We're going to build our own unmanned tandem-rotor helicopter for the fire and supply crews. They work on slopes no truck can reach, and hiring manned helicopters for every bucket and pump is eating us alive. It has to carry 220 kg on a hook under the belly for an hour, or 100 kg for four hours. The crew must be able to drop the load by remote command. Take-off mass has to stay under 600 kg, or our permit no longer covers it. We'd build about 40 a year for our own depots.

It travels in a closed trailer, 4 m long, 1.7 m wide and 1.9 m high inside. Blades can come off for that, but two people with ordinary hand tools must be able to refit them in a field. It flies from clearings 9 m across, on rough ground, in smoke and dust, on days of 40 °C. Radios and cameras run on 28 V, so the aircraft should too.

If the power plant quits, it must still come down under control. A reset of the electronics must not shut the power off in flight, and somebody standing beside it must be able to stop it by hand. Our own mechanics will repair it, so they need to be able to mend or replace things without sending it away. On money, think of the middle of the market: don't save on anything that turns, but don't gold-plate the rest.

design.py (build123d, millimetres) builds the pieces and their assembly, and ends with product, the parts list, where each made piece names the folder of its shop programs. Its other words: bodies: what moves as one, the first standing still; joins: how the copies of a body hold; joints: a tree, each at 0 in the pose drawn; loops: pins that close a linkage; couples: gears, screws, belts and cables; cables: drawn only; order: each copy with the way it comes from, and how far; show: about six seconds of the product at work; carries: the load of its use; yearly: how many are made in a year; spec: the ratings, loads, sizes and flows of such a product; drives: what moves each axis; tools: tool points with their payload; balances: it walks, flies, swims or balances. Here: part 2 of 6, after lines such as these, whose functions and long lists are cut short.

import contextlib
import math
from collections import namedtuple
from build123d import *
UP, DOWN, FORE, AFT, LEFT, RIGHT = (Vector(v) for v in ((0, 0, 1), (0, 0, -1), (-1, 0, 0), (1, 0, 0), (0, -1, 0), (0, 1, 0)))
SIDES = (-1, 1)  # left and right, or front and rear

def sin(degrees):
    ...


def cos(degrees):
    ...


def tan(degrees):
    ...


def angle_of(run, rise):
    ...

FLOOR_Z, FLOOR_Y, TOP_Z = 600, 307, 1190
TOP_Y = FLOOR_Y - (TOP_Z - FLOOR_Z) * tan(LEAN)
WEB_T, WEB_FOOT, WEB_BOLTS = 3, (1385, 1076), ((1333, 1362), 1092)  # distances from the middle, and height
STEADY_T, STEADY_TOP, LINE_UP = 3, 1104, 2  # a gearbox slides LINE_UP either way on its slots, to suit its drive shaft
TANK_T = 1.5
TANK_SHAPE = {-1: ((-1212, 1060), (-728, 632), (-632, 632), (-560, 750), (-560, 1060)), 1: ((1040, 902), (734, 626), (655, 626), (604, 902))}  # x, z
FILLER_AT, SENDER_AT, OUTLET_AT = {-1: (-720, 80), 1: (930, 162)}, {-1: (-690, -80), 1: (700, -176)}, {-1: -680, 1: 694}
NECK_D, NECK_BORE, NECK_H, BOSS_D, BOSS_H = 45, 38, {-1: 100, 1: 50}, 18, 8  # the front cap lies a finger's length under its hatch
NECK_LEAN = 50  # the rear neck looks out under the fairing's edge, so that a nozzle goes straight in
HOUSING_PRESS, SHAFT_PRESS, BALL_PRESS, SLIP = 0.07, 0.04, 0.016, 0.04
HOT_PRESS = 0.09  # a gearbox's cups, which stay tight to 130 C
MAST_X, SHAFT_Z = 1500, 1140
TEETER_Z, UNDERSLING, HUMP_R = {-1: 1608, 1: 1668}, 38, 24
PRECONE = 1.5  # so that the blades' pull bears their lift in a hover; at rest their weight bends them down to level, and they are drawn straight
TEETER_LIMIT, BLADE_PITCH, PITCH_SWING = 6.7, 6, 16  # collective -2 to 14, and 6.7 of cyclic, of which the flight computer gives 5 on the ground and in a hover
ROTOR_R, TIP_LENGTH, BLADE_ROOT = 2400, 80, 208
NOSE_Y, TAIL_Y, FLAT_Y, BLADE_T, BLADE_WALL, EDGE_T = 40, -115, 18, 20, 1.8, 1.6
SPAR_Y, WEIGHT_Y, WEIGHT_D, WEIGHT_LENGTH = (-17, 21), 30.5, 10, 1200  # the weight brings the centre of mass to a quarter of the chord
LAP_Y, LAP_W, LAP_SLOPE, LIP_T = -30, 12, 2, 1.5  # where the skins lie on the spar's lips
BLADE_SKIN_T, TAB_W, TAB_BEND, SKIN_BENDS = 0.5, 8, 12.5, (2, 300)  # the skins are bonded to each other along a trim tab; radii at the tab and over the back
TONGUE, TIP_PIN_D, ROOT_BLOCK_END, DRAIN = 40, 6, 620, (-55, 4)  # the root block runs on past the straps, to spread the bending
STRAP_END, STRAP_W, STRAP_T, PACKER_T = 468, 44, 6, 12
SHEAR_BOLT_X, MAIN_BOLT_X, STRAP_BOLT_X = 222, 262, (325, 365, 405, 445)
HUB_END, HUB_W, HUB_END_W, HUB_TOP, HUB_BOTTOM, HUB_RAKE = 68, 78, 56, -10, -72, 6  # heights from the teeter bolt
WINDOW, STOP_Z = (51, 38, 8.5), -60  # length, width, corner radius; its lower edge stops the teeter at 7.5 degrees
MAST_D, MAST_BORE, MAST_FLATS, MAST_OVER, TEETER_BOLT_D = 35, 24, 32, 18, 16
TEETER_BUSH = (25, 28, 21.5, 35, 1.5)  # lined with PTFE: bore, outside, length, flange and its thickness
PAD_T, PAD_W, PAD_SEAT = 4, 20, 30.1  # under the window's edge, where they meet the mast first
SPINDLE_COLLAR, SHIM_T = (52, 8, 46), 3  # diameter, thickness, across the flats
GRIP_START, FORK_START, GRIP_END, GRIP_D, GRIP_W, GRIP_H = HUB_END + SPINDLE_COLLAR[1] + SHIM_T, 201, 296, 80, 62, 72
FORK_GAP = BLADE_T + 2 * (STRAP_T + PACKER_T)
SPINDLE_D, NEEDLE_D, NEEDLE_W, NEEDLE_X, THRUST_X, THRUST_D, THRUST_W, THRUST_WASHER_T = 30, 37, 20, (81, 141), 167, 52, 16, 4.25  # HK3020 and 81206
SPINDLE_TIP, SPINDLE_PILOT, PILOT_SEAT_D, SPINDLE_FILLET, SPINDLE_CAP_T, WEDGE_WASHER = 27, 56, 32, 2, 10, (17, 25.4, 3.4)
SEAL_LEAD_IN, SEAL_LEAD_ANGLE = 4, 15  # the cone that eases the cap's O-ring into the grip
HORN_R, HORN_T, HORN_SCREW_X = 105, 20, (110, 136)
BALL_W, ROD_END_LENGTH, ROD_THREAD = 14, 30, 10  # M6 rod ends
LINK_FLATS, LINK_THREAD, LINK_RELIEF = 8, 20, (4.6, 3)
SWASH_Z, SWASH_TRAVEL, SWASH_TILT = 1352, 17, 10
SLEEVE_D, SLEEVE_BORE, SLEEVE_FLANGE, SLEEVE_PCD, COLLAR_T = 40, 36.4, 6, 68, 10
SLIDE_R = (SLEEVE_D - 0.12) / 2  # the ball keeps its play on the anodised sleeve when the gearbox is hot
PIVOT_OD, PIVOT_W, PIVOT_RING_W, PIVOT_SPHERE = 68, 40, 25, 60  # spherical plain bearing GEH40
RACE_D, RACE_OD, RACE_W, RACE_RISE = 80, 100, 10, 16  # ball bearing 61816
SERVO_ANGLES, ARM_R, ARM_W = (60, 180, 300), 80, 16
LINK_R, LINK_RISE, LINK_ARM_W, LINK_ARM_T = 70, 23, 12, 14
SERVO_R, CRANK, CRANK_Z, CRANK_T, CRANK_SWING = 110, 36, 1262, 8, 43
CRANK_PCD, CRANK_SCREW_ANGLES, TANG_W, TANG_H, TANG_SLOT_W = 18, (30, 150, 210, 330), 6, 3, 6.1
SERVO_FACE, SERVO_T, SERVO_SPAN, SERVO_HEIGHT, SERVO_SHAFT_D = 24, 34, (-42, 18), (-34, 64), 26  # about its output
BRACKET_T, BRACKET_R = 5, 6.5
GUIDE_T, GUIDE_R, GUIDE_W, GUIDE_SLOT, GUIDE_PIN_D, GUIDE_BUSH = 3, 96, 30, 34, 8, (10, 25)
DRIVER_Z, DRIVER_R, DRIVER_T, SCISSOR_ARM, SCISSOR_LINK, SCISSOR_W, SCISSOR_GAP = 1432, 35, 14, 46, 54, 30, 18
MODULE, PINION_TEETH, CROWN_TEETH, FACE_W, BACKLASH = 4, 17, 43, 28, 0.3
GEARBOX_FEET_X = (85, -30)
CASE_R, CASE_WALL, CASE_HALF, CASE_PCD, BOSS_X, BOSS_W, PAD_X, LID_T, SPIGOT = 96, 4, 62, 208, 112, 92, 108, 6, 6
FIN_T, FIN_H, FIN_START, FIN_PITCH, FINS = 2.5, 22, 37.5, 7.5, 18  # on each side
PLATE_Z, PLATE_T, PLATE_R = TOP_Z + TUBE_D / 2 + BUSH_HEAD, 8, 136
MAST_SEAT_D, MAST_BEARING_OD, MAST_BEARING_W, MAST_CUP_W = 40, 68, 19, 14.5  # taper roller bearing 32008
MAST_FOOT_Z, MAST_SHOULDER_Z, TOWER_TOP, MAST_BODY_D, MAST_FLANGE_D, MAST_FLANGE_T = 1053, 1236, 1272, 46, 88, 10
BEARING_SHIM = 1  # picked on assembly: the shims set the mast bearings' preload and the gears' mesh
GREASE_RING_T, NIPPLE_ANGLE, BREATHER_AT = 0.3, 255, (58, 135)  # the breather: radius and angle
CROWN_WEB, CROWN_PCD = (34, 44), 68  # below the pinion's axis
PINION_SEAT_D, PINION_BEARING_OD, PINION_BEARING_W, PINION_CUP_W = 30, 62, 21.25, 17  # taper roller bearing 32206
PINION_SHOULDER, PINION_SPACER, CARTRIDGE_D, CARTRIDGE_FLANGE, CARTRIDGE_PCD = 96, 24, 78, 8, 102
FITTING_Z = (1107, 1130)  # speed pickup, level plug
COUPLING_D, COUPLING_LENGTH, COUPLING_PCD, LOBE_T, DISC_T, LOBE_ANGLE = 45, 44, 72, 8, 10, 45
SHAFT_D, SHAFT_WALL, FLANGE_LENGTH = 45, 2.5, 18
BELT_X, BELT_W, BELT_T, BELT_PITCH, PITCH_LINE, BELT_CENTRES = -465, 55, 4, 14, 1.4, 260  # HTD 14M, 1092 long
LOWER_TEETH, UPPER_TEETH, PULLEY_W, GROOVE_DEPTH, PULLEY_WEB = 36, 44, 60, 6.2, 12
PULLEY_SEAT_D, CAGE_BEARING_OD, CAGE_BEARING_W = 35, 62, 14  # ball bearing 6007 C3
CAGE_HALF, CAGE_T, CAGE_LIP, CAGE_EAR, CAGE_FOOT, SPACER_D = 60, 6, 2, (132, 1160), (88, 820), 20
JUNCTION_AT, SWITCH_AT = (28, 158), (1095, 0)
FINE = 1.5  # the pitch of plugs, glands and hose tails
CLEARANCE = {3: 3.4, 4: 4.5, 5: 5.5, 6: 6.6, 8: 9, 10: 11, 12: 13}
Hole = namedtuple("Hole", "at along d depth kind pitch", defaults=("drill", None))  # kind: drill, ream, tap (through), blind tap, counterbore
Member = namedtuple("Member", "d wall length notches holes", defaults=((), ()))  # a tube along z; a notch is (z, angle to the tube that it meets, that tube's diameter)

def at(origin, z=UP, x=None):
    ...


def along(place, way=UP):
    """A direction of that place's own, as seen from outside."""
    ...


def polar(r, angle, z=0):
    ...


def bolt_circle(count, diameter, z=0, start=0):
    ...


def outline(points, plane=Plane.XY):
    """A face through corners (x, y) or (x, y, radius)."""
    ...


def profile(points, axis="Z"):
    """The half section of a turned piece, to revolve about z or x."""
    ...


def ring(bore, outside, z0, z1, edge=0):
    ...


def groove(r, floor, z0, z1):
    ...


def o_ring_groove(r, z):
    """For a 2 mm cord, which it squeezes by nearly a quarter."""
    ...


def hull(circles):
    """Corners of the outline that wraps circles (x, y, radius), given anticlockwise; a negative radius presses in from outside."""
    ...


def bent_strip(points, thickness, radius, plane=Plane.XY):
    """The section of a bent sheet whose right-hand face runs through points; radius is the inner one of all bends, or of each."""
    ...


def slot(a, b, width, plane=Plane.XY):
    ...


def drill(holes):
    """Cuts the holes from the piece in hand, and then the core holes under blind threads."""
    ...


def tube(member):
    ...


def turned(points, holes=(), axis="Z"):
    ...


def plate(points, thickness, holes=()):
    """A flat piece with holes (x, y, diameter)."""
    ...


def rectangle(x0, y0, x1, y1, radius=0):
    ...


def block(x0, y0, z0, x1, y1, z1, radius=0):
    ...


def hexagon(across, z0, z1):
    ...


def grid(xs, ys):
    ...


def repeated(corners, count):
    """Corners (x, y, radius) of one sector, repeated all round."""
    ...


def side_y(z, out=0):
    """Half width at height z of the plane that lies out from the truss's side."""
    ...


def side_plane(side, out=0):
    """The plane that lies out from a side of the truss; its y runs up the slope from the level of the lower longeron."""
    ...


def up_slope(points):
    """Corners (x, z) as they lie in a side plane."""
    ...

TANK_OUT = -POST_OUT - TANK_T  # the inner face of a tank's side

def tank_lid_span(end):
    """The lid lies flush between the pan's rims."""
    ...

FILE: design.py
def tank_lid(end):
    x0, x1 = sorted(tank_lid_span(end))
    half = side_y(TANK_SHAPE[end][0][1], TANK_OUT)
    with BuildPart() as lid:
        add(plate(rectangle(x0, -half, x1, half), TANK_T, [(*SENDER_AT[end], BOSS_D + 0.2)]))
        with BuildSketch(), Locations(FILLER_AT[end]):
            Circle(NECK_D / 2 + 0.1) if end < 0 else Ellipse(NECK_BORE / 2, NECK_BORE / 2 / cos(NECK_LEAN))
        extrude(amount=TANK_T, mode=Mode.SUBTRACT)
    return lid.part


def make_front_tank_lid():
    return tank_lid(-1)


def make_rear_tank_lid():
    return tank_lid(1)


BOSS = [(6, -TANK_T), (BOSS_D / 2, -TANK_T), (BOSS_D / 2, 0), (12, 0), (12, BOSS_H, 0.5), (6, BOSS_H, 0.5)]


def neck_profile(end):
    """Threaded M45 x 1.5 for the cap; the front one has a spigot and a flange."""
    r, bore, top, slant = NECK_D / 2, NECK_BORE / 2, NECK_H[end], math.ceil(NECK_D / 2 * tan(NECK_LEAN))
    foot = [(bore, -3, 0.5), (r, -3, 0.5), (r, 0), (26, 0), (26, 3), (r, 3)] if end < 0 else [(bore, -slant), (r, -slant)]
    return [*foot, *groove(r, 21, top - 16, top - 12), (r, top, 1), (bore, top, 0.5)]


def neck_frame(end):
    lean = NECK_LEAN * (end > 0)
    return at((*FILLER_AT[end], TANK_SHAPE[end][0][1]), (0, sin(lean), cos(lean)), (0, cos(lean), -sin(lean)))


def make_front_filler_neck():
    return turned(neck_profile(-1))


def make_rear_filler_neck():
    with BuildPart() as neck:
        revolve(profile(neck_profile(1)), Axis.Z)
        split(bisect_by=Plane((0, 0, 0), z_dir=(-sin(NECK_LEAN), 0, cos(NECK_LEAN))))
    return neck.part


def make_tank_boss():
    """Tapped M12 x 1.5."""
    return turned(BOSS)


# ---------------------------------------------------------------- Blades: x runs out from the mast, the leading edge lies toward +y

SKIN_RADIUS = ((FLAT_Y + TAIL_Y) ** 2 + ((BLADE_T - EDGE_T) / 2) ** 2) / (BLADE_T - EDGE_T)
BLADE_END, CELL_HALF = ROTOR_R - TIP_LENGTH, BLADE_T / 2 - BLADE_WALL
BLADE_BOLTS = [(SHEAR_BOLT_X, 8), (MAIN_BOLT_X, 16)] + [(x, 8) for x in STRAP_BOLT_X]
TIP_PIN_X = BLADE_END - TONGUE / 2


def bolt_holes(bolts, top):
    return [Hole((x, 0, top), DOWN, d, 2 * abs(top) + 2, "ream") for x, d in bolts]


def skin_height(y, inset=0):
    return BLADE_T / 2 - SKIN_RADIUS + math.sqrt((SKIN_RADIUS - inset) ** 2 - (y + FLAT_Y) ** 2)


def skin_arc(side, y0, y1, inset=0):
    return Edge.make_three_point_arc(*[(y, side * skin_height(y, inset)) for y in (y0, (y0 + y1) / 2, y1)])


def aerofoil():
    """Symmetric: an elliptic nose, a flat for the straps, and an arc to the trailing edge."""
    edges = [Edge.make_ellipse(NOSE_Y - FLAT_Y, BLADE_T / 2, Plane((FLAT_Y, 0, 0)), start_angle=-90, end_angle=90), Edge.make_line((TAIL_Y, -EDGE_T / 2), (TAIL_Y, EDGE_T / 2))]
    for side in SIDES:
        edges += [Edge.make_line((FLAT_Y, side * BLADE_T / 2), (-FLAT_Y, side * BLADE_T / 2)), skin_arc(side, -FLAT_Y, TAIL_Y)]
    face = Face(Wire(edges))
    return face if face.normal_at().Z > 0 else -face


LAP_Z, TAB_Y = skin_height(LAP_Y) - BLADE_SKIN_T, TAIL_Y + TAB_W
KNEE = (LAP_Z - (LAP_Y - TAB_Y) * tan(LAP_SLOPE)) / (tan(TAB_BEND) - tan(LAP_SLOPE))  # how far ahead of the tab the skin's two flats would meet
SKIN_SECTION = [(TAIL_Y, 0), (TAB_Y, 0), (TAB_Y + KNEE, KNEE * tan(TAB_BEND)), (LAP_Y - 0.1, LAP_Z - 0.1 * tan(LAP_SLOPE))]


def blade_section():
    """The spar: a solid nose, a cell for the root block, and two lips for the skins."""
    lip_y, lip_z, web = LAP_Y - LAP_W, LAP_Z - LAP_W * tan(LAP_SLOPE), SPAR_Y[0] - BLADE_WALL
    half = [(web, CELL_HALF - 0.2, 1), (lip_y, lip_z - LIP_T), (lip_y, lip_z), (LAP_Y, LAP_Z), (LAP_Y, BLADE_T), (TAIL_Y - 1, BLADE_T)]
    with BuildSketch() as section:
        add(aerofoil())
        add([outline(rectangle(SPAR_Y[0], -CELL_HALF, SPAR_Y[1], CELL_HALF)), outline(half + [(y, -z, *radius) for y, z, *radius in half[::-1]])], mode=Mode.SUBTRACT)
        with Locations((WEIGHT_Y, 0)):
            Circle(WEIGHT_D / 2 + 0.1, mode=Mode.SUBTRACT)
    return section.face()


BLADE_HOLES = bolt_holes(BLADE_BOLTS, BLADE_T / 2) + [Hole((TIP_PIN_X, 0, BLADE_T / 2), DOWN, TIP_PIN_D, 2 * BLADE_T, "ream")]
ROOT_BLOCK = (SPAR_Y[1] - SPAR_Y[0] - 0.2, 2 * CELL_HALF - 0.2)
ROOT_HOLES = bolt_holes(BLADE_BOLTS, CELL_HALF)


def make_blade():
    with BuildPart() as blade:
        extrude(Plane.YZ.offset(BLADE_ROOT).location * blade_section(), BLADE_END - BLADE_ROOT)
        drill(BLADE_HOLES)
    return blade.part


def make_blade_skin():
    """The upper one; turned end for end, it is the lower one."""
    with BuildPart() as skin:
        extrude(bent_strip(SKIN_SECTION, BLADE_SKIN_T, SKIN_BENDS, Plane.YZ), (BLADE_END - BLADE_ROOT) / 2, both=True)
    return skin.part


def make_root_block():
    with BuildPart() as root:
        with BuildSketch(Plane.YZ.offset(BLADE_ROOT)):
            with Locations((sum(SPAR_Y) / 2, 0)):
                Rectangle(*ROOT_BLOCK)
        extrude(amount=ROOT_BLOCK_END - BLADE_ROOT)
        drill(ROOT_HOLES)
    return root.part


def make_nose_weight():
    """Those of a rotor are shortened until its two blades balance; washers under the straps' nuts trim the rest."""
    with BuildPart() as weight:
        Cylinder(WEIGHT_D / 2, WEIGHT_LENGTH, align=(Align.CENTER, Align.CENTER, Align.MIN))
    return weight.part


def make_blade_tip():
    """Swept back, with a drain for the room between the skins; the origin lies in the blade's end face."""
    with BuildPart() as tip:
        loft([Plane.YZ.offset(x).location * Pos(TAIL_Y * (1 - size), 0) * aerofoil().scale(size) for x, size in ((0, 1), (TIP_LENGTH / 2, 0.88), (TIP_LENGTH, 0.55))])
        add(block(-TONGUE, SPAR_Y[0] + 0.2, 0.2 - CELL_HALF, 0, SPAR_Y[1] - 0.2, CELL_HALF - 0.2))
        drill([Hole((TIP_PIN_X - BLADE_END, 0, BLADE_T / 2), DOWN, TIP_PIN_D + 0.1, BLADE_T), Hole((0, DRAIN[0], 0), polar(1, -15), DRAIN[1], 2 * TIP_LENGTH)])
    return tip.part


def make_blade_strap():
    half = STRAP_W / 2
    corners = [(BLADE_ROOT, -half, 8), (GRIP_END + 30, -half), (STRAP_END, -16, 14), (STRAP_END, 16, 14), (GRIP_END + 30, half), (BLADE_ROOT, half, 8)]
    return plate(corners, STRAP_T, [(x, 0, d) for x, d in BLADE_BOLTS])


def make_packer():
    return plate(rectangle(BLADE_ROOT, -STRAP_W / 2, GRIP_END - 6, STRAP_W / 2, 14), PACKER_T, [(x, 0, d) for x, d in BLADE_BOLTS[:2]])


# ---------------------------------------------------------------- Heads

def hub_arm(k):
    """x runs out along a pitch axis."""
    return Rot(0, 0, 180 * k) * Pos(0, 0, -UNDERSLING) * Rot(0, -PRECONE, 0)


def hub_face(z):
    """A corner of the hub's end, which is square to the pitch axis."""
    return HUB_END / cos(PRECONE) - (z + UNDERSLING) * tan(PRECONE), z


HUB_FLANK = [(HUB_END / 2, HUB_BOTTOM), hub_face(HUB_BOTTOM + HUB_RAKE), hub_face(HUB_TOP), (HUMP_R, HUB_TOP, 9), (HUMP_R, HUMP_R, HUMP_R)]
HUB_SIDE = HUB_FLANK + [(-x, *rest) for x, *rest in HUB_FLANK[::-1]]
HUB_PLAN = repeated([(HUB_END + 2, HUB_END_W / 2), (HUB_END / 2 + 4, HUB_W / 2, 40), (-HUB_END / 2 - 4, HUB_W / 2, 40), (-HUB_END - 2, HUB_END_W / 2)], 2)
PAD_ROOM = (2 * PAD_SEAT, *WINDOW[1:])
SPINDLE_THREAD, LOCK_X, DIMPLE = (SPINDLE_D, FINE), SPINDLE_PILOT + 5, (4.2, 2.5)
TEETER_HOLES = [Hole((0, side * HUB_W / 2, 0), LEFT * side, TEETER_BUSH[1], (HUB_W - WINDOW[1]) / 2 + 1, "bore") for side in SIDES]


def spindle_holes(k):
    """The thread, the pilot's seat, room for the spindle's fillet, and the set screw's thread."""
    arm = hub_arm(k)
    mouth, inward = (arm * Pos(HUB_END, 0, 0)).position, along(arm, FORE)
    return [Hole(mouth, inward, SPINDLE_THREAD[0], HUB_END - WINDOW[0] / 2 + 1, "tap", SPINDLE_THREAD[1]), Hole(mouth, inward, PILOT_SEAT_D, HUB_END - SPINDLE_PILOT + 0.5, "bore"),
            Hole(mouth, inward, PILOT_SEAT_D + 2 * SPINDLE_FILLET + 0.2, SPINDLE_FILLET + 0.2), Hole((arm * Pos(LOCK_X, 0, UNDERSLING + HUB_TOP)).position, along(arm, DOWN), 6, UNDERSLING + HUB_TOP - PILOT_SEAT_D / 2 + 1, "tap")]


def make_hub():
    """The origin lies on the teeter bolt, which runs along y."""
    with BuildPart() as hub:
        extrude(outline(HUB_SIDE, Plane.XZ), HUB_W / 2, both=True)
        extrude(outline(HUB_PLAN), -HUB_BOTTOM, both=True, mode=Mode.INTERSECT)
        for size, top in ((WINDOW, HUMP_R), (PAD_ROOM, STOP_Z)):
            with BuildSketch(Plane.XY.offset(HUB_BOTTOM)):
                RectangleRounded(*size)
            extrude(amount=top - HUB_BOTTOM, mode=Mode.SUBTRACT)
        drill(TEETER_HOLES + spindle_holes(0) + spindle_holes(1))
    return hub.part


# The teeter bolt's nuts clamp two hardened sleeves on the mast's flats, and the hub's bushes rock on these
TEETER_STACK, SLEEVE_SEAT = HUB_W / 2 + 0.5, TEETER_BUSH[0] - SLIP
SLEEVE_FACE = WINDOW[1] / 2 - TEETER_BUSH[4] - 0.05
TEETER_SLEEVE = [(TEETER_BOLT_D / 2 + 0.02, MAST_FLATS / 2, 0.5), (TEETER_BUSH[3] / 2 - 0.5, MAST_FLATS / 2), (TEETER_BUSH[3] / 2 - 0.5, SLEEVE_FACE), (SLEEVE_SEAT / 2, SLEEVE_FACE), (SLEEVE_SEAT / 2, TEETER_STACK, 0.5), (TEETER_BOLT_D / 2 + 0.02, TEETER_STACK, 0.5)]
TEETER_SHANK = TEETER_STACK - 1.5
TEETER_BOLT = [(0, -TEETER_SHANK - 21), *[(r, side * z, *edge) for side in SIDES for r, z, *edge in ((6, TEETER_SHANK + 21, 1), (6, TEETER_SHANK), (TEETER_BOLT_D / 2 - 0.01, TEETER_SHANK, 0.5))[::-side]], (0, TEETER_SHANK + 21)]
MAST_INSERT = ring(0, MAST_BORE - 0.1, -MAST_OVER, MAST_OVER, 0.5)
INSERT_HOLE = Hole((0, MAST_BORE / 2, 0), LEFT, TEETER_BOLT_D, MAST_BORE + 1, "ream")


def make_teeter_sleeve():
    """The origin lies on the mast's axis."""
    return turned(TEETER_SLEEVE)


def make_teeter_bolt():
    """Threaded M12 at both ends."""
    return turned(TEETER_BOLT)


def make_mast_insert():
    """Fills the mast's top, so that the teeter bolt bears on its whole width and doesn't crush it."""
    return turned(MAST_INSERT, [INSERT_HOLE])


def make_teeter_pad():
    return plate(rectangle(HUB_BOTTOM, -PAD_W / 2, STOP_Z, PAD_W / 2, 2), PAD_T)


COLLAR_FACE, SPINDLE_END, RELIEF = HUB_END + SPINDLE_COLLAR[1], THRUST_X + THRUST_W, (SPINDLE_D / 2 + 0.9, SPINDLE_PILOT - 2.5)  # the relief: centre of its radius
PILOT_R, JOURNAL_R = (PILOT_SEAT_D - SLIP) / 2, SPINDLE_D / 2 - 0.01  # both are ground after hardening
SPINDLE_SHOULDERS = ((PILOT_R, HUB_END), (JOURNAL_R, COLLAR_FACE))
SPINDLE_HOLES = [Hole((0, 0, SPINDLE_END), DOWN, 16, 30, "blind tap"), Hole((0, PILOT_R, LOCK_X), LEFT, *DIMPLE)]  # the dimple is spotted through the hub once the spindle is tight
GREASE_SEAL_Z = SPINDLE_CAP_T / 2  # an O-ring in the cap keeps the grease in the grip
SPINDLE_CAP = [(8.25, 0, 0.5), (THRUST_D / 2, 0, 0.5), *o_ring_groove(THRUST_D / 2, GREASE_SEAL_Z), (THRUST_D / 2, SPINDLE_CAP_T, 0.5), (8.25, SPINDLE_CAP_T, 0.5)]
SHIM = [(SPINDLE_D / 2 + 0.05, 0, SPINDLE_FILLET), (SPINDLE_COLLAR[2] / 2, 0), (SPINDLE_COLLAR[2] / 2, SHIM_T - 0.1), (SPINDLE_D / 2 + 0.05, SHIM_T - 0.1)]


def spindle_profile(*corner):
    """With corner, the shoulders keep the metal that their fillets are cut from."""
    r = SPINDLE_COLLAR[0] / 2
    return [(0, SPINDLE_TIP), (SPINDLE_D / 2, SPINDLE_TIP, 1.2), (SPINDLE_D / 2, SPINDLE_PILOT - 1), (PILOT_R, SPINDLE_PILOT), (*SPINDLE_SHOULDERS[0], *corner), (r, HUB_END, 0.5), (r, COLLAR_FACE, 0.5),
            (*SPINDLE_SHOULDERS[1], *corner), (JOURNAL_R, SPINDLE_END, 0.8), (0, SPINDLE_END)]


def make_spindle():
    """Screwed into the hub by its flats with 400 N m, so that its collar stays seated under the blade's 41 kN and takes the bending."""
    with BuildPart() as spindle:
        revolve(profile(spindle_profile()), Axis.Z)
        fillet([e for e in spindle.edges().filter_by(GeomType.CIRCLE) if any(math.dist((e.radius, e.arc_center.Z), corner) < 0.01 for corner in SPINDLE_SHOULDERS)], SPINDLE_FILLET)
        with Locations((0, 0, RELIEF[1])):
            Torus(RELIEF[0], SPINDLE_FILLET, mode=Mode.SUBTRACT)
        add([block(side * SPINDLE_COLLAR[2] / 2, -SPINDLE_D, HUB_END - 1, side * SPINDLE_D, SPINDLE_D, COLLAR_FACE + 1) for side in SIDES], mode=Mode.SUBTRACT)
        drill(SPINDLE_HOLES)
    return spindle.part


def make_spindle_cap():
    """Takes the blade's pull from the thrust bearing."""
    return turned(SPINDLE_CAP)


def make_grip_shim():
    return turned(SHIM)


NEEDLE_SEAT, GRIP_RIB_D, GRIP_RIB_X = (NEEDLE_D - HOUSING_PRESS) / 2, SPINDLE_D + 1, NEEDLE_X[1] + NEEDLE_W  # the rib backs the thrust race over its whole width
GRIP_BORE_R = THRUST_D / 2 + 0.1
GRIP_MOUTH_R = GRIP_BORE_R + SEAL_LEAD_IN * tan(SEAL_LEAD_ANGLE)
GRIP = [(NEEDLE_SEAT, GRIP_START, 0.8), (32, GRIP_START, 3), (32, NEEDLE_X[1] + 6), (GRIP_D / 2, FORK_START - 14), (GRIP_D / 2, GRIP_END), (GRIP_MOUTH_R, GRIP_END), (GRIP_MOUTH_R, FORK_START),
        (GRIP_BORE_R, FORK_START - SEAL_LEAD_IN), (GRIP_BORE_R, THRUST_X), (GRIP_RIB_D / 2, THRUST_X), (GRIP_RIB_D / 2, GRIP_RIB_X), (NEEDLE_SEAT, GRIP_RIB_X)]
GRIP_PLAN = [(GRIP_START - 5, -GRIP_W / 2), (GRIP_END, -GRIP_W / 2, GRIP_W / 2), (GRIP_END, GRIP_W / 2, GRIP_W / 2), (GRIP_START - 5, GRIP_W / 2)]
GRIP_SIDE = [(GRIP_START - 5, -GRIP_H / 2), (GRIP_END, -GRIP_H / 2), (GRIP_END, -FORK_GAP / 2), (FORK_START, -FORK_GAP / 2, 6.5), (FORK_START, FORK_GAP / 2, 6.5), (GRIP_END, FORK_GAP / 2), (GRIP_END, GRIP_H / 2), (GRIP_START - 5, GRIP_H / 2)]
GRIP_HOLES = bolt_holes(BLADE_BOLTS[:2], GRIP_H / 2) + [Hole((x, GRIP_W / 2, 0), LEFT, 8, (GRIP_W - NEEDLE_D) / 2 + 1, "tap") for x in HORN_SCREW_X]


def make_grip():
    with BuildPart() as grip:
        revolve(profile(GRIP, "X"), Axis.X)
        extrude(outline(GRIP_PLAN), GRIP_H, both=True, mode=Mode.INTERSECT)
        extrude(outline(GRIP_SIDE, Plane.XZ), GRIP_W, both=True, mode=Mode.INTERSECT)
        drill(GRIP_HOLES)
    return grip.part


HORN_FOOT = GRIP_W / 2 + 10

HORN = [(HORN_SCREW_X[1] + 10, GRIP_W / 2), (HORN_SCREW_X[1] + 10, HORN_FOOT, 3), (HORN_SCREW_X[0] - 11, HORN_FOOT, 6.5), (BALL_W / 2 + 18, HORN_R + 8, 6), (BALL_W / 2, HORN_R + 8, 2),
        (BALL_W / 2, HORN_R - 8, 2), (BALL_W / 2 + 11, HORN_R - 8, 6.5), (GRIP_START + 11, GRIP_W / 2)]
HORN_HOLES = [Hole((x, HORN_FOOT, 0), LEFT, CLEARANCE[8], 11) for x in HORN_SCREW_X] + [Hole((BALL_W / 2, HORN_R, 0), AFT, 6, 13, "blind tap")]


def make_pitch_horn():
    with BuildPart() as horn:
        extrude(outline(HORN), HORN_T / 2, both=True)
        drill(HORN_HOLES)
    return horn.part


def link_length(end):
    rise = TEETER_Z[end] - UNDERSLING + HORN_R * sin(BLADE_PITCH) - SWASH_Z - LINK_RISE
    return round(math.hypot(rise, HORN_R * cos(BLADE_PITCH) - LINK_R)) - 2 * (ROD_END_LENGTH - ROD_THREAD)


def link_profile(end):
    """Threaded M6: right-hand below, and left-hand above, where the thread starts in a relief."""
    half, corner = link_length(end) / 2, LINK_FLATS / 2 / cos(30) + 0.1
    shoulder = half - LINK_THREAD
    return [(0, -half), (3, -half, 0.6), (3, -shoulder), (corner, -shoulder, 0.8), (corner, shoulder, 0.8), *groove(3, LINK_RELIEF[0] / 2, shoulder, shoulder + LINK_RELIEF[1])[1:], (3, half, 0.6), (0, half)]


def pitch_link(end):
    """A turnbuckle of hexagon bar: turned in place, it tracks its blade."""
    with BuildPart() as link:
        revolve(profile(link_profile(end)), Axis.Z)
        add(hexagon(LINK_FLATS, -link_length(end), link_length(end)), mode=Mode.INTERSECT)
    return link.part


def make_front_link():
    return pitch_link(-1)


def make_rear_link():
    return pitch_link(1)


# ---------------------------------------------------------------- Swashplates: heights count from the ball's centre

SLEEVE_STOP = SWASH_TRAVEL + PIVOT_W / 2
SLEEVE_FOOT = TOWER_TOP - SWASH_Z
COLLAR_GROOVE = (SLEEVE_D / 2 - 0.7, SLEEVE_STOP + COLLAR_T / 2 - 2.6, SLEEVE_STOP + COLLAR_T / 2 + 2.6)  # takes the tips of the collar's set screws
SLEEVE = [(SLEEVE_BORE / 2, SLEEVE_FOOT - 2.5, 0.5), (25.98, SLEEVE_FOOT - 2.5, 0.5), (25.98, SLEEVE_FOOT), (42, SLEEVE_FOOT), (42, SLEEVE_FOOT + SLEEVE_FLANGE, 0.5), (24, SLEEVE_FOOT + SLEEVE_FLANGE),
          (24, -SLEEVE_STOP, 0.5), (SLIDE_R, -SLEEVE_STOP), *groove(SLIDE_R, *COLLAR_GROOVE), (SLIDE_R, SLEEVE_STOP + COLLAR_T + 1, 0.6), (SLEEVE_BORE / 2, SLEEVE_STOP + COLLAR_T + 1, 0.4)]
SLEEVE_HOLES = [Hole(p, DOWN, CLEARANCE[5], SLEEVE_FLANGE + 1) for p in bolt_circle(4, SLEEVE_PCD, SLEEVE_FOOT + SLEEVE_FLANGE, 45)]
COLLAR = ring(SLEEVE_D, 52, 0, COLLAR_T, 0.5)
COLLAR_HOLES = [Hole((side * 26, 0, COLLAR_T / 2), FORE * side, 5, 7, "tap") for side in SIDES]


def make_sleeve():
    return turned(SLEEVE, SLEEVE_HOLES)


def make_stop_collar():
    return turned(COLLAR, COLLAR_HOLES)


RACE_TOP, ARM_END = RACE_RISE + RACE_W, ARM_R - BALL_W / 2
RACE_SEAT, RACE_HOUSING, PIVOT_HOUSING = (RACE_D + BALL_PRESS) / 2, (RACE_OD - BALL_PRESS) / 2, (PIVOT_OD - HOUSING_PRESS) / 2
FIXED_RING = [(31, -15), (43, -15, 1), (43, -ARM_W / 2), (ARM_END + 2, -ARM_W / 2), (ARM_END + 2, ARM_W / 2), (42.5, ARM_W / 2), (42.5, RACE_RISE), (RACE_SEAT, RACE_RISE),
              *groove(RACE_SEAT, 38.25, RACE_TOP, RACE_TOP + 2.65), (RACE_SEAT, RACE_TOP + 8.6, 0.6), (PIVOT_HOUSING, RACE_TOP + 8.6, 2),
              *groove(PIVOT_HOUSING, 35.5, PIVOT_RING_W / 2 + 2.65, PIVOT_RING_W / 2), (PIVOT_HOUSING, -PIVOT_RING_W / 2), (31, -PIVOT_RING_W / 2)]
ARM_ANGLES = (0, *SERVO_ANGLES)  # the first carries the guide pin
FIXED_HOLES = [Hole(polar(ARM_END, angle), -polar(1, angle), 6, 14, "blind tap") for angle in ARM_ANGLES]
TURNING_RING = [(RACE_HOUSING, RACE_RISE - 6, 0.6), (56, RACE_RISE - 6, 0.6), (56, RACE_RISE), (LINK_R + 11, RACE_RISE), (LINK_R + 11, RACE_RISE + LINK_ARM_T), (47.5, RACE_RISE + LINK_ARM_T, 0.6),
                (47.5, RACE_TOP), (RACE_HOUSING, RACE_TOP), *groove(RACE_HOUSING, 51.75, RACE_RISE, RACE_RISE - 3.15)]
TURNING_HOLES = [Hole(Vector(LINK_R, BALL_W / 2, LINK_RISE).rotate(Axis.Z, angle), polar(1, angle + 90), 6, LINK_ARM_W + 1, "tap") for angle in (0, 90, 270)]


def armed_ring(points, r, arms, holes):
    """A turned ring whose flange is milled away between its arms."""
    with BuildSketch() as plan:
        Circle(r)
        add(arms)
        fillet([v for v in plan.vertices() if abs(Vector(v).length - r) < 0.01 and sum(e.geom_type == GeomType.LINE for e in plan.edges() if any((Vector(w) - Vector(v)).length < 0.01 for w in e.vertices()))], 5.5)
    with BuildPart() as piece:
        revolve(profile(points), Axis.Z)
        extrude(plan.sketch, 50, both=True, mode=Mode.INTERSECT)
        drill(holes)
    return piece.part


def make_fixed_ring():
    return armed_ring(FIXED_RING, 44, [Rot(0, 0, angle) * outline([(0, -18), (ARM_END, -7, 1), (ARM_END, 7, 1), (0, 18)]) for angle in ARM_ANGLES], FIXED_HOLES)


def make_turning_ring():
    """Three arms take the two links and the scissors; the fourth balances them."""
    arm = outline([(0, BALL_W / 2), (LINK_R + 7, BALL_W / 2, 1), (LINK_R + 7, BALL_W / 2 + LINK_ARM_W, 1), (0, BALL_W / 2 + LINK_ARM_W)])
    return armed_ring(TURNING_RING, 57, [Rot(0, 0, angle) * arm for angle in range(0, 360, 90)], TURNING_HOLES)


LUG_HALF, DRIVER_SLIT = SCISSOR_GAP / 2 - 0.1, 3
DRIVER_HOLES = [Hole((0, 0, DRIVER_T / 2), DOWN, MAST_D, DRIVER_T, "bore"), Hole((DRIVER_R, LUG_HALF, 0), LEFT, 6.05, SCISSOR_GAP, "ream"),
                Hole((-31, 10, 0), LEFT, CLEARANCE[6], 11.5), Hole((-31, -1.5, 0), LEFT, 6, 9.5, "tap")]


def driver_plan():
    with BuildSketch() as plan:
        Circle(24)
        add([outline(rectangle(0, -LUG_HALF, DRIVER_R + 7, LUG_HALF, 1)), outline(rectangle(-38, -10, 0, 10, 1))])
        fillet([v for v in plan.vertices() if abs(Vector(v).length - 24) < 0.01 and abs(v.Y) > 1], 4.2)
    return plan.face()


def make_driver():
    """A slit collar that clamps on the mast and carries the scissors."""
    with BuildPart() as driver:
        extrude(driver_plan(), DRIVER_T / 2, both=True)
        Box(50, DRIVER_SLIT, DRIVER_T, align=(Align.MAX, Align.CENTER, Align.CENTER), mode=Mode.SUBTRACT)
        drill(DRIVER_HOLES)
    return driver.part


SCISSOR_HOLES = [Hole((x, SCISSOR_W / 2, 0), LEFT, 6.05, SCISSOR_W, "ream") for x in (0, SCISSOR_ARM)]
SCISSOR_FORKS = ((-12, 16), (SCISSOR_ARM - 16, SCISSOR_ARM + 12))


def make_scissor_arm():
    with BuildPart() as arm:
        extrude(slot((0, 0), (SCISSOR_ARM, 0), 14, Plane.XZ), SCISSOR_W / 2, both=True)
        for x0, x1 in SCISSOR_FORKS:
            add(block(x0, -SCISSOR_GAP / 2, -10, x1, SCISSOR_GAP / 2, 10, 3.5), mode=Mode.SUBTRACT)
        drill(SCISSOR_HOLES)
    return arm.part


STEM_END = SCISSOR_LINK - ROD_END_LENGTH + ROD_THREAD
KNUCKLE = [(0, -7), (10, -7, 1), (10, 7, 1), (4.5, 7), (4.5, STEM_END - 17, 1), (3, STEM_END - 17), (3, STEM_END, 0.6), (0, STEM_END)]
KNUCKLE_HOLES = [Hole((0, LUG_HALF, 0), LEFT, 6.05, SCISSOR_GAP, "ream")]


def make_scissor_link():
    """Its stem is threaded M6 for a rod end."""
    with BuildPart() as link:
        revolve(profile(KNUCKLE), Axis.Z)
        Box(SCISSOR_W, 2 * LUG_HALF, 2 * SCISSOR_LINK, mode=Mode.INTERSECT)
        drill(KNUCKLE_HOLES)
    return link.part


PLATE_TOP = PLATE_Z + PLATE_T
SERVO_SCREWS = grid((SERVO_SPAN[0] + 6, SERVO_SPAN[1] - 6), (SERVO_HEIGHT[0] + 6, SERVO_HEIGHT[1] - 6))
BRACKET_SCREWS = [polar(CASE_PCD / 2, 30), *(Vector(x, SERVO_FACE + 12) for x in (SERVO_R + 9, ARM_R))]  # the first also holds the gearbox; the last stands beside the push rod
BRACKET_HOLES = ([Hole((SERVO_R + dx, SERVO_FACE - BRACKET_T, CRANK_Z - PLATE_TOP + dz), RIGHT, CLEARANCE[5], BRACKET_T + 1) for dx, dz in SERVO_SCREWS]
                 + [Hole(p, UP, CLEARANCE[6], BRACKET_T + 1) for p in BRACKET_SCREWS])
GUIDE_SCREWS = [(GUIDE_R + 16, side * 8) for side in SIDES]
BRACKET_SECTION = [(SERVO_FACE - BRACKET_T, CRANK_Z - PLATE_TOP + SERVO_HEIGHT[1]), (SERVO_FACE - BRACKET_T, 0), (62, 0)]
GUIDE_SECTION = [(GUIDE_R, SWASH_Z - PLATE_TOP + GUIDE_SLOT + 12), (GUIDE_R, 0), (GUIDE_SCREWS[0][0] + 10, 0)]


def angle_piece(section, thickness, radius, plane, face, foot, holes):
    """A sheet bent once, cut to one outline seen from the front and to another seen from above."""
    with BuildPart() as piece:
        extrude(bent_strip(section, thickness, radius, plane), 300, both=True)
        add(face, mode=Mode.INTERSECT)
        add(foot, mode=Mode.INTERSECT)
        drill(holes)
    return piece.part


def servo_bracket(holes):
    """The origin lies on the mast's axis, in the mounting plate's top."""
    y, z, (x0, x1) = SERVO_FACE - BRACKET_T, CRANK_Z - PLATE_TOP, [SERVO_R + x for x in SERVO_SPAN]
    window = Hole((SERVO_R, y, z), RIGHT, SERVO_SHAFT_D + 2, BRACKET_T + 1)
    face = Solid.extrude(outline([(x0, -1), (x1, -1), (x1, z + SERVO_HEIGHT[1], 7), (x0, z + SERVO_HEIGHT[1], 7)], Plane.XZ), (0, 100, 0))
    foot = Solid.extrude(outline([(x0 - 1, 0), (x1 + 1, 0), (x1 + 1, 48, 8), (x0 + 28, 62, 8), (x0 - 1, 62)]), (0, 0, 200))
    return angle_piece(BRACKET_SECTION, BRACKET_T, BRACKET_R, Plane.YZ, face, foot, [window, *holes])


def make_servo_bracket():
    return servo_bracket(BRACKET_HOLES)


def make_guide():
    """Its slot keeps the fixed ring from turning."""
    z, half = SWASH_Z - PLATE_TOP, GUIDE_W / 2
    top, toe = GUIDE_SECTION[0][1], GUIDE_SECTION[-1][0]
    with BuildSketch(Plane.YZ) as front:
        add(outline([(-half, -1), (half, -1), (half, top, 12), (-half, top, 12)]))
        add(slot((0, z - GUIDE_SLOT), (0, z + GUIDE_SLOT), GUIDE_BUSH[0] + 0.3), mode=Mode.SUBTRACT)
    foot = Solid.extrude(outline([(0, -half - 1), (toe, -half - 1), (toe, half + 1), (0, half + 1)]), (0, 0, 300))
    return angle_piece(GUIDE_SECTION, GUIDE_T, GUIDE_T, Plane.XZ, Solid.extrude(front.sketch.face(), (200, 0, 0)), foot, [Hole(p, UP, CLEARANCE[6], GUIDE_T + 1) for p in GUIDE_SCREWS])


CRANK_SCREWS, CRANK_SLOT = [polar(CRANK_PCD / 2, angle) for angle in CRANK_SCREW_ANGLES], rectangle(-TANG_SLOT_W / 2, -22, TANG_SLOT_W / 2, 22, 2.9)
CRANK_HOLES = [Hole(p, UP, CLEARANCE[4], CRANK_T + 1) for p in CRANK_SCREWS] + [Hole((-CRANK, 0, 0), UP, 6, CRANK_T + 1, "tap")]


def make_servo_crank():
    """Four screws hold the servo's peak torque by friction, without backlash; the tang in the slot clocks the crank, and drives it if they slip."""
    with BuildPart() as crank:
        extrude(outline(hull([(0, 0, 14), (-CRANK, 0, 8)])), CRANK_T)
        extrude(outline(CRANK_SLOT), TANG_H + 0.2, mode=Mode.SUBTRACT)
        drill(CRANK_HOLES)
    return crank.part


# ---------------------------------------------------------------- Gearboxes: x points to the middle of the aircraft

CONE_DISTANCE = MODULE * math.hypot(PINION_TEETH, CROWN_TEETH) / 2
TOE = 1 - FACE_W / CONE_DISTANCE
TOOTH_RUN_OUT = (TOE - 0.04, 1.03)


def cone_angle(teeth):
    return angle_of(PINION_TEETH + CROWN_TEETH - teeth, teeth)


def cone_point(teeth, height, scale=1, across=0):
    """A point at that height over the pitch cone, whose apex is the origin and whose axis is z; scale 1 is the heel."""
    cone = cone_angle(teeth)
    return Vector(CONE_DISTANCE * sin(cone) + height * cos(cone), across, CONE_DISTANCE * cos(cone) - height * sin(cone)) * scale


def cone_corner(teeth, height, scale=1):
    p = cone_point(teeth, height, scale)
    return p.X, p.Z


def flank(teeth, side, scale):
    """A tooth gap's side: straight from the root to the involute, which is an arc."""
    r = MODULE * teeth / 2 / cos(cone_angle(teeth))
    base, root, tip = r * cos(20), r - 1.25 * MODULE, r + 1.1 * MODULE
    start = max(base + 0.2, root + 0.5)

    def point(radius):
        pressure = math.acos(base / max(radius, start if root < base else base))
        half = (math.pi * MODULE + BACKLASH) / 4 / r + math.tan(pressure) - pressure - tan(20) + math.radians(20)
        return cone_point(teeth, radius * math.cos(half) - r, scale, side * radius * math.sin(half))

    return [Edge.make_line(point(root), point(start)), Edge.make_three_point_arc(point(start), point((2 * start + tip) / 3), point(tip))]


def tooth_gaps(teeth):
    sections = []
    for scale in TOOTH_RUN_OUT:
        left, right = (flank(teeth, side, scale) for side in SIDES)
        sections.append(Wire([*left, *right, Edge.make_line(left[0] @ 0, right[0] @ 0), Edge.make_three_point_arc(left[1] @ 1, cone_point(teeth, 1.2 * MODULE, scale), right[1] @ 1)]))
    gap = Solid.make_loft(sections, ruled=True)
    return [gap.rotate(Axis.Z, 360 * k / teeth) for k in range(teeth)]


def gear_rim(teeth, toe_depth, heel_depth):
    return [cone_corner(teeth, -toe_depth / TOE, TOE), cone_corner(teeth, MODULE, TOE), cone_corner(teeth, MODULE), cone_corner(teeth, -heel_depth)]


def keyway(d, width, depth, z0, z1):
    """A shaft's keyway to DIN 6885, open toward +x."""
    return Solid.extrude(slot((0, z0 + width / 2), (0, z1 - width / 2), width, Plane.YZ.offset(d / 2 - depth)), (2 * depth, 0, 0))


HUB_KEY, CLUTCH_KEY, PULLEY_KEY = (8, 7, 40, 4, 3.3), (10, 8, 50, 5, 3.3), (12, 8, 70, 5, 3.3)  # DIN 6885: width, height, length, depth in the shaft, depth in the hub
MAST_SEAT, PINION_SEAT, HUB_SEAT = MAST_SEAT_D + SHAFT_PRESS, PINION_SEAT_D + SHAFT_PRESS, PINION_SEAT_D - SLIP  # diameters as ground
MAST_HOUSING, PINION_HOUSING = (MAST_BEARING_OD - HOT_PRESS) / 2, (PINION_BEARING_OD - HOT_PRESS) / 2
HUB_START = PINION_SHOULDER + 2 * PINION_BEARING_W + PINION_SPACER
HUB_FACE = HUB_START + COUPLING_LENGTH
PINION_RIM, CROWN_RIM = gear_rim(PINION_TEETH, 4.5, 7), gear_rim(CROWN_TEETH, 4.5, 7)
PINION = [(0, PINION_RIM[1][1]), *PINION_RIM[1:], (19, PINION_RIM[-1][1], 1), (19, PINION_SHOULDER - BEARING_SHIM, 0.5), (PINION_SEAT / 2, PINION_SHOULDER - BEARING_SHIM), (PINION_SEAT / 2, HUB_FACE - 1, 0.8), (0, HUB_FACE - 1)]
PINION_HOLES = [Hole((0, 0, HUB_FACE - 1), DOWN, 10, 24, "blind tap")]
CROWN = [(MAST_BODY_D / 2, CROWN_WEB[0], 0.8), (CROWN_RIM[0][0] - 2, CROWN_WEB[0]), *CROWN_RIM, (CROWN_RIM[-1][0] - 4, CROWN_WEB[1]), (MAST_BODY_D / 2, CROWN_WEB[1], 0.8)]
CROWN_HOLES = [Hole(p, DOWN, 8.2, CROWN_WEB[1] - CROWN_WEB[0] + 1) for p in bolt_circle(8, CROWN_PCD, CROWN_WEB[1])]


def hub_keyway(z0):
    """The keyway for a coupling hub that begins at z0."""
    return keyway(PINION_SEAT_D, HUB_KEY[0], HUB_KEY[3], z0 + 1, z0 + 1 + HUB_KEY[2])


def make_pinion():
    with BuildPart() as pinion:
        revolve(profile(PINION), Axis.Z)
        add(tooth_gaps(PINION_TEETH) + [hub_keyway(HUB_START), Solid.revolve(profile(ring(HUB_SEAT, PINION_SEAT + 1, HUB_START - 1, HUB_FACE)), 360, Axis.Z)], mode=Mode.SUBTRACT)
        drill(PINION_HOLES)
    return pinion.part


def make_crown_wheel():
    with BuildPart() as crown:
        revolve(profile(CROWN), Axis.Z)
        add(tooth_gaps(CROWN_TEETH), mode=Mode.SUBTRACT)
        drill(CROWN_HOLES)
    return crown.part


FLANGE_Z, MAST_BODY = SHAFT_Z - CROWN_WEB[0], (MAST_FOOT_Z + MAST_BEARING_W + BEARING_SHIM, MAST_SHOULDER_Z - GREASE_RING_T - BEARING_SHIM)
MAST_HOLES = [Hole(p, UP, 8, MAST_FLANGE_T + 1, "tap") for p in bolt_circle(8, CROWN_PCD, FLANGE_Z)]


def mast_profile(end):
    top, (foot, shoulder), seat = TEETER_Z[end] + MAST_OVER, MAST_BODY, MAST_SHOULDER_Z + MAST_BEARING_W + 1
    return [(MAST_BORE / 2, MAST_FOOT_Z), (MAST_SEAT / 2, MAST_FOOT_Z, 1), (MAST_SEAT / 2, foot), (MAST_BODY_D / 2 - 0.01, foot, 0.5), (MAST_BODY_D / 2 - 0.01, FLANGE_Z), (MAST_FLANGE_D / 2, FLANGE_Z, 0.5),
            (MAST_FLANGE_D / 2, FLANGE_Z + MAST_FLANGE_T, 0.5), (MAST_BODY_D / 2, FLANGE_Z + MAST_FLANGE_T), (MAST_BODY_D / 2, shoulder, 0.5), (MAST_SEAT / 2, shoulder), (MAST_SEAT / 2, seat, 1),
            (MAST_D / 2, seat), (MAST_D / 2, top, 1), (MAST_BORE / 2, top)]


def teeter_hole(end):
    return Hole((0, MAST_FLATS / 2, TEETER_Z[end]), LEFT, TEETER_BOLT_D, MAST_FLATS + 1, "ream")


def mast(end):
    with BuildPart() as piece:
        revolve(profile(mast_profile(end)), Axis.Z)
        add([block(-MAST_D, side * MAST_FLATS / 2, TEETER_Z[end] - MAST_OVER, MAST_D, side * MAST_D, TEETER_Z[end] + 2 * MAST_OVER) for side in SIDES], mode=Mode.SUBTRACT)
        drill(MAST_HOLES + [teeter_hole(end)])
    return piece.part


def make_front_mast():
    return mast(-1)


def make_rear_mast():
    return mast(1)


CASE_BOLTS, CASE_LEAD_IN = bolt_circle(6, CASE_PCD, start=30), 1
CASE_HOLES = ([Hole(p + UP * side * CASE_HALF, DOWN * side, 6, 18, "blind tap") for side in SIDES for p in CASE_BOLTS] + [Hole((BOSS_X, 0, 0), FORE, CARTRIDGE_D, BOSS_X - 80, "bore")]
              + [Hole((BOSS_X, p.X, p.Y), FORE, 8, 14, "blind tap") for p in bolt_circle(4, CARTRIDGE_PCD, start=45)] + [Hole((-PAD_X, 0, z - SHAFT_Z), AFT, 12, PAD_X - CASE_R + 1, "tap", FINE) for z in FITTING_Z])


def make_gear_case():
    """The origin is where the axes of mast and pinion meet. Its fins stand in the air that the rotor drives down through the pylon's mouth."""
    with BuildPart() as case:
        with BuildSketch(Plane.XY.offset(-CASE_HALF)) as plan:
            Circle(CASE_R + CASE_WALL)
            with Locations(*CASE_BOLTS):
                Circle(8)
            add([outline(rectangle(0, -BOSS_W / 2, BOSS_X, BOSS_W / 2, 3)), outline(rectangle(-PAD_X, -13, 0, 13, 3))])
            add(offset(offset(plan.face(), 8.5, mode=Mode.PRIVATE), -8.5, mode=Mode.PRIVATE))
            fin = slot((CASE_R, 0), (CASE_R + CASE_WALL + FIN_H - FIN_T / 2, 0), FIN_T)
            add([Rot(0, 0, side * (FIN_START + k * FIN_PITCH)) * fin for side in SIDES for k in range(FINS)])
            Circle(CASE_R, mode=Mode.SUBTRACT)
        extrude(amount=2 * CASE_HALF)
        chamfer([edge for edge in case.edges().filter_by(GeomType.CIRCLE) if abs(edge.radius - CASE_R) < 0.01], CASE_LEAD_IN)
        drill(CASE_HOLES)
    return case.part


LID_R, SPIGOT_R = CASE_PCD / 2 + 8, CASE_R - 0.03
CASE_TOP, CASE_BOTTOM, CUP_Z = SHAFT_Z + CASE_HALF, SHAFT_Z - CASE_HALF, MAST_SHOULDER_Z + MAST_BEARING_W
MAST_SEAL, HUB_SEAL = (MAST_D, 52, 7), (COUPLING_D, 65, 8)
PILOT_D, PILOT_H, TOWER_R, CONE_FOOT, CONE_WALL = 160, 5, 43, 73, 11  # the pilot centres the mounting plate; the wall is measured upright
CONE = ((CONE_FOOT, PLATE_Z + PILOT_H), (TOWER_R, CUP_Z - 14))
CONE_SLOPE = angle_of(CONE_FOOT - TOWER_R, CONE[1][1] - CONE[0][1])
TOWER = [(CASE_R - 4.5, CASE_TOP - SPIGOT), (SPIGOT_R, CASE_TOP - SPIGOT, 0.6), *o_ring_groove(SPIGOT_R, CASE_TOP - SPIGOT / 2), (SPIGOT_R, CASE_TOP), (LID_R, CASE_TOP), (LID_R, PLATE_Z, 0.5),
         (PILOT_D / 2 - 0.1, PLATE_Z), (PILOT_D / 2 - 0.1, PLATE_Z + PILOT_H, 0.8), *CONE, (TOWER_R, TOWER_TOP, 0.5), (MAST_SEAL[1] / 2, TOWER_TOP, 0.6), (MAST_SEAL[1] / 2, TOWER_TOP - 10), (21, TOWER_TOP - 10), (21, CUP_Z + 3),
         (29.5, CUP_Z + 3), (29.5, CUP_Z), (MAST_HOUSING, CUP_Z), (MAST_HOUSING, CUP_Z - MAST_CUP_W - 1, 0.6), (38, CUP_Z - MAST_CUP_W - 1), (38, CASE_TOP + (CONE_FOOT - 38) * tan(CONE_SLOPE)), (CONE_FOOT, CASE_TOP), (CASE_R - 4.5, CASE_TOP)]
# The breather sits high on the cone, inside the ring that the oil swirls into. The nipple feeds the room between the mast's seal and its upper bearing, which runs in grease.
BREATHER = Rot(0, 0, BREATHER_AT[1]) * at((BREATHER_AT[0], 0, CONE[0][1] + (CONE_FOOT - BREATHER_AT[0]) * tan(CONE_SLOPE)), (sin(CONE_SLOPE), 0, cos(CONE_SLOPE)), RIGHT)
NIPPLE = at(polar(TOWER_R, NIPPLE_ANGLE, CUP_Z + 3.5), polar(1, NIPPLE_ANGLE))
TOWER_HOLES = ([Hole(p + UP * PLATE_Z, DOWN, CLEARANCE[6], LID_T + 1) for p in CASE_BOLTS] + [Hole(p, DOWN, 5, 8, "blind tap") for p in bolt_circle(4, SLEEVE_PCD, TOWER_TOP, 45)]
               + [Hole(BREATHER.position, along(BREATHER, DOWN), 12, CONE_WALL, "tap", FINE), Hole(NIPPLE.position, along(NIPPLE, DOWN), 3, TOWER_R - 19), Hole(NIPPLE.position, along(NIPPLE, DOWN), 6, 7.5, "blind tap")])
SUMP_Z = MAST_FOOT_Z - 12
SUMP = [(6, SUMP_Z, 0.5), (39, SUMP_Z, 4), (39, CASE_BOTTOM - 14), (CASE_R - 4, CASE_BOTTOM - LID_T), (LID_R, CASE_BOTTOM - LID_T, 0.5), (LID_R, CASE_BOTTOM), (SPIGOT_R, CASE_BOTTOM), *o_ring_groove(SPIGOT_R, CASE_BOTTOM + SPIGOT / 2),
        (SPIGOT_R, CASE_BOTTOM + SPIGOT, 0.6), (CASE_R - 4.5, CASE_BOTTOM + SPIGOT), (CASE_R - 4.5, CASE_BOTTOM - 2), (38, CASE_BOTTOM - 10), (MAST_HOUSING, CASE_BOTTOM - 10, 0.6), (MAST_HOUSING, MAST_FOOT_Z),
        (29.5, MAST_FOOT_Z), (29.5, SUMP_Z + 9), (6, SUMP_Z + 9)]
SUMP_HOLES = [Hole(p + UP * (CASE_BOTTOM - LID_T), UP, CLEARANCE[6], LID_T + 1) for p in CASE_BOLTS]
RIB = (PINION_SHOULDER + PINION_BEARING_W, PINION_SHOULDER + PINION_BEARING_W + PINION_SPACER)
CARTRIDGE_END, SEAL_START = HUB_START + 12, HUB_START + 3
CARTRIDGE = [(PINION_HOUSING, PINION_SHOULDER + 2, 0.6), (CARTRIDGE_D / 2 - 0.02, PINION_SHOULDER + 2, 0.8), *o_ring_groove(CARTRIDGE_D / 2 - 0.02, BOSS_X - 5), (CARTRIDGE_D / 2 - 0.02, BOSS_X), (CARTRIDGE_PCD / 2 + 8, BOSS_X),
             (CARTRIDGE_PCD / 2 + 8, BOSS_X + CARTRIDGE_FLANGE, 0.5), (37.5, BOSS_X + CARTRIDGE_FLANGE), (37.5, CARTRIDGE_END, 0.8), (HUB_SEAL[1] / 2, CARTRIDGE_END, 0.6), (HUB_SEAL[1] / 2, SEAL_START), (PINION_HOUSING, SEAL_START, 0.6),
             (PINION_HOUSING, RIB[1]), (26.5, RIB[1]), (26.5, RIB[0]), (PINION_HOUSING, RIB[0])]
CARTRIDGE_HOLES = [Hole(p, DOWN, CLEARANCE[8], CARTRIDGE_FLANGE + 1) for p in bolt_circle(4, CARTRIDGE_PCD, BOSS_X + CARTRIDGE_FLANGE, 45)]
BEARING_SPACER = ring(PINION_SEAT_D + 0.2, 37, 0, PINION_SPACER, 0.4)


def make_tower():
    return turned(TOWER, TOWER_HOLES)


def make_sump_cover():
    """Tapped M12 x 1.5 for the drain plug."""
    return turned(SUMP, SUMP_HOLES)


def make_pinion_cartridge():
    return turned(CARTRIDGE, CARTRIDGE_HOLES)


def make_bearing_spacer():
    """Its length sets the preload of the pinion's bearings."""
    return turned(BEARING_SPACER)


GEARBOX_FEET = grid(GEARBOX_FEET_X, (-TOP_Y, TOP_Y))
JUNCTION_SCREWS = [(JUNCTION_AT[0] + side * 24, JUNCTION_AT[1]) for side in SIDES]
PLATE_TAPS = [Hole(p, UP, d, PLATE_T + 1, "tap") for d, points in ((6, [screw.rotate(Axis.Z, angle) for angle in SERVO_ANGLES for screw in BRACKET_SCREWS[1:]] + GUIDE_SCREWS), (4, JUNCTION_SCREWS)) for p in points]


def make_mounting_plate():
    front, back = GEARBOX_FEET_X
    with BuildPart() as piece:
        with BuildSketch():
            add(outline(hull([(front, -TOP_Y, 15), (PLATE_R - 40, 0, 40), (front, TOP_Y, 15), (back, TOP_Y, 15), (0, 0, PLATE_R), (back, -TOP_Y, 15)])))
            Circle(PILOT_D / 2, mode=Mode.SUBTRACT)
            add([slot((5, -JUNCTION_AT[1]), (50, -JUNCTION_AT[1]), 26)] + [slot((x - LINE_UP, y), (x + LINE_UP, y), CLEARANCE[10]) for x, y in GEARBOX_FEET], mode=Mode.SUBTRACT)
            with Locations(*CASE_BOLTS):
                Circle(CLEARANCE[6] / 2, mode=Mode.SUBTRACT)
        extrude(amount=PLATE_T)
        drill(PLATE_TAPS)
    return piece.part


STEADY_Z = CASE_BOTTOM - LID_T - STEADY_T
STEADY_SECTION = [(side * side_y(z, -WEB_T / 2), z) for side in SIDES for z in (STEADY_Z, STEADY_TOP)[::side]]
STEADY_SCREWS, STEADY_BOLT_X = [p for p in CASE_BOLTS if p.X > -1], [MAST_X - x for x in WEB_BOLTS[0]]


def make_steady():
    """Ties the foot of a gearbox to the webs on both sides."""
    back, front, rim = min(STEADY_BOLT_X) - 13, max(STEADY_BOLT_X) + 13, CASE_PCD / 2 + 12
    half = [(-12, rim, 8), (20, rim, 20), (back, STEADY_SECTION[2][0] - 14), (back, FLOOR_Y), (front, FLOOR_Y)]
    with BuildSketch(Plane.XY.offset(STEADY_Z)) as plan:
        add(outline(half + [(x, -y, *radius) for x, y, *radius in half[::-1]]))
        Circle(CASE_R - 3, mode=Mode.SUBTRACT)
        add(slot((back + 15, -rim), (back + 15, rim), 40), mode=Mode.SUBTRACT)
        with Locations(*STEADY_SCREWS):
            Circle(CLEARANCE[6] / 2, mode=Mode.SUBTRACT)
    with BuildPart() as steady:
        extrude(bent_strip(STEADY_SECTION, STEADY_T, STEADY_T, Plane.YZ), 2 * front, both=True)
        extrude(plan.sketch, STEADY_TOP - STEADY_Z + STEADY_T, mode=Mode.INTERSECT)
        for side in SIDES:
            extrude([slot((x - LINE_UP, y), (x + LINE_UP, y), CLEARANCE[8], side_plane(side)) for x, y in up_slope(grid(STEADY_BOLT_X, WEB_BOLTS[1:]))], 2 * STEADY_T, both=True, mode=Mode.SUBTRACT)
    return steady.part


# ---------------------------------------------------------------- Shafts and couplings

LOBES = hull([(COUPLING_PCD / 2, 0, 10), (0, 0, 25), (-COUPLING_PCD / 2, 0, 10), (0, 0, 25)])
LOBE_BOLTS = bolt_circle(2, COUPLING_PCD)
COUPLING_HUB = [(PINION_SEAT_D / 2, 0, 0.6), (COUPLING_D / 2, 0, 2), (COUPLING_D / 2, COUPLING_LENGTH - LOBE_T), (COUPLING_PCD / 2 + 11, COUPLING_LENGTH - LOBE_T), (COUPLING_PCD / 2 + 11, COUPLING_LENGTH), (PINION_SEAT_D / 2, COUPLING_LENGTH, 0.6)]
COUPLING_HOLES = [Hole(p + UP * COUPLING_LENGTH, DOWN, 8, LOBE_T + 1, "tap") for p in LOBE_BOLTS]
SHAFT_FLANGE = [(17, 0, 0.5), (COUPLING_PCD / 2 + 11, 0), (COUPLING_PCD / 2 + 11, LOBE_T), (SHAFT_D / 2, LOBE_T), (SHAFT_D / 2, FLANGE_LENGTH + 12, 1), (SHAFT_D / 2 - SHAFT_WALL - 0.1, FLANGE_LENGTH + 12),
                (SHAFT_D / 2 - SHAFT_WALL - 0.1, FLANGE_LENGTH + 28, 0.8), (17, FLANGE_LENGTH + 28, 0.5)]
FLANGE_HOLES = [Hole(p, UP, 8.1, LOBE_T + 1) for p in LOBE_BOLTS]
SEAT_HALF = CAGE_HALF - CAGE_LIP
CAGE_HUB_FACE = SEAT_HALF + COUPLING_LENGTH


def hub_slot(d, key):
    return block(0, -key[0] / 2, -100, d / 2 + key[4], key[0] / 2, 100)


def lobed(points, holes, cuts=()):
    with BuildPart() as piece:
        revolve(profile(points), Axis.Z)
        extrude(outline(LOBES), 100, both=True, mode=Mode.INTERSECT)
        drill(holes)
        for cut in cuts:
            add(cut, mode=Mode.SUBTRACT)
    return piece.part


def make_coupling_hub():
    return lobed(COUPLING_HUB, COUPLING_HOLES, [hub_slot(PINION_SEAT_D, HUB_KEY)])


def make_shaft_flange():
    return lobed(SHAFT_FLANGE, FLANGE_HOLES)


def shaft_member(end):
    return Member(SHAFT_D, SHAFT_WALL, MAST_X - end * BELT_X - HUB_FACE - CAGE_HUB_FACE - 2 * (DISC_T + FLANGE_LENGTH + 12))


def make_front_shaft():
    return tube(shaft_member(-1))


def make_rear_shaft():
    return tube(shaft_member(1))


# ---------------------------------------------------------------- Belt drive: z runs aft from the belt's middle

LOWER_R, UPPER_R = (teeth * BELT_PITCH / 2 / math.pi - PITCH_LINE for teeth in (LOWER_TEETH, UPPER_TEETH))
HUB_HALF = SEAT_HALF - CAGE_BEARING_W
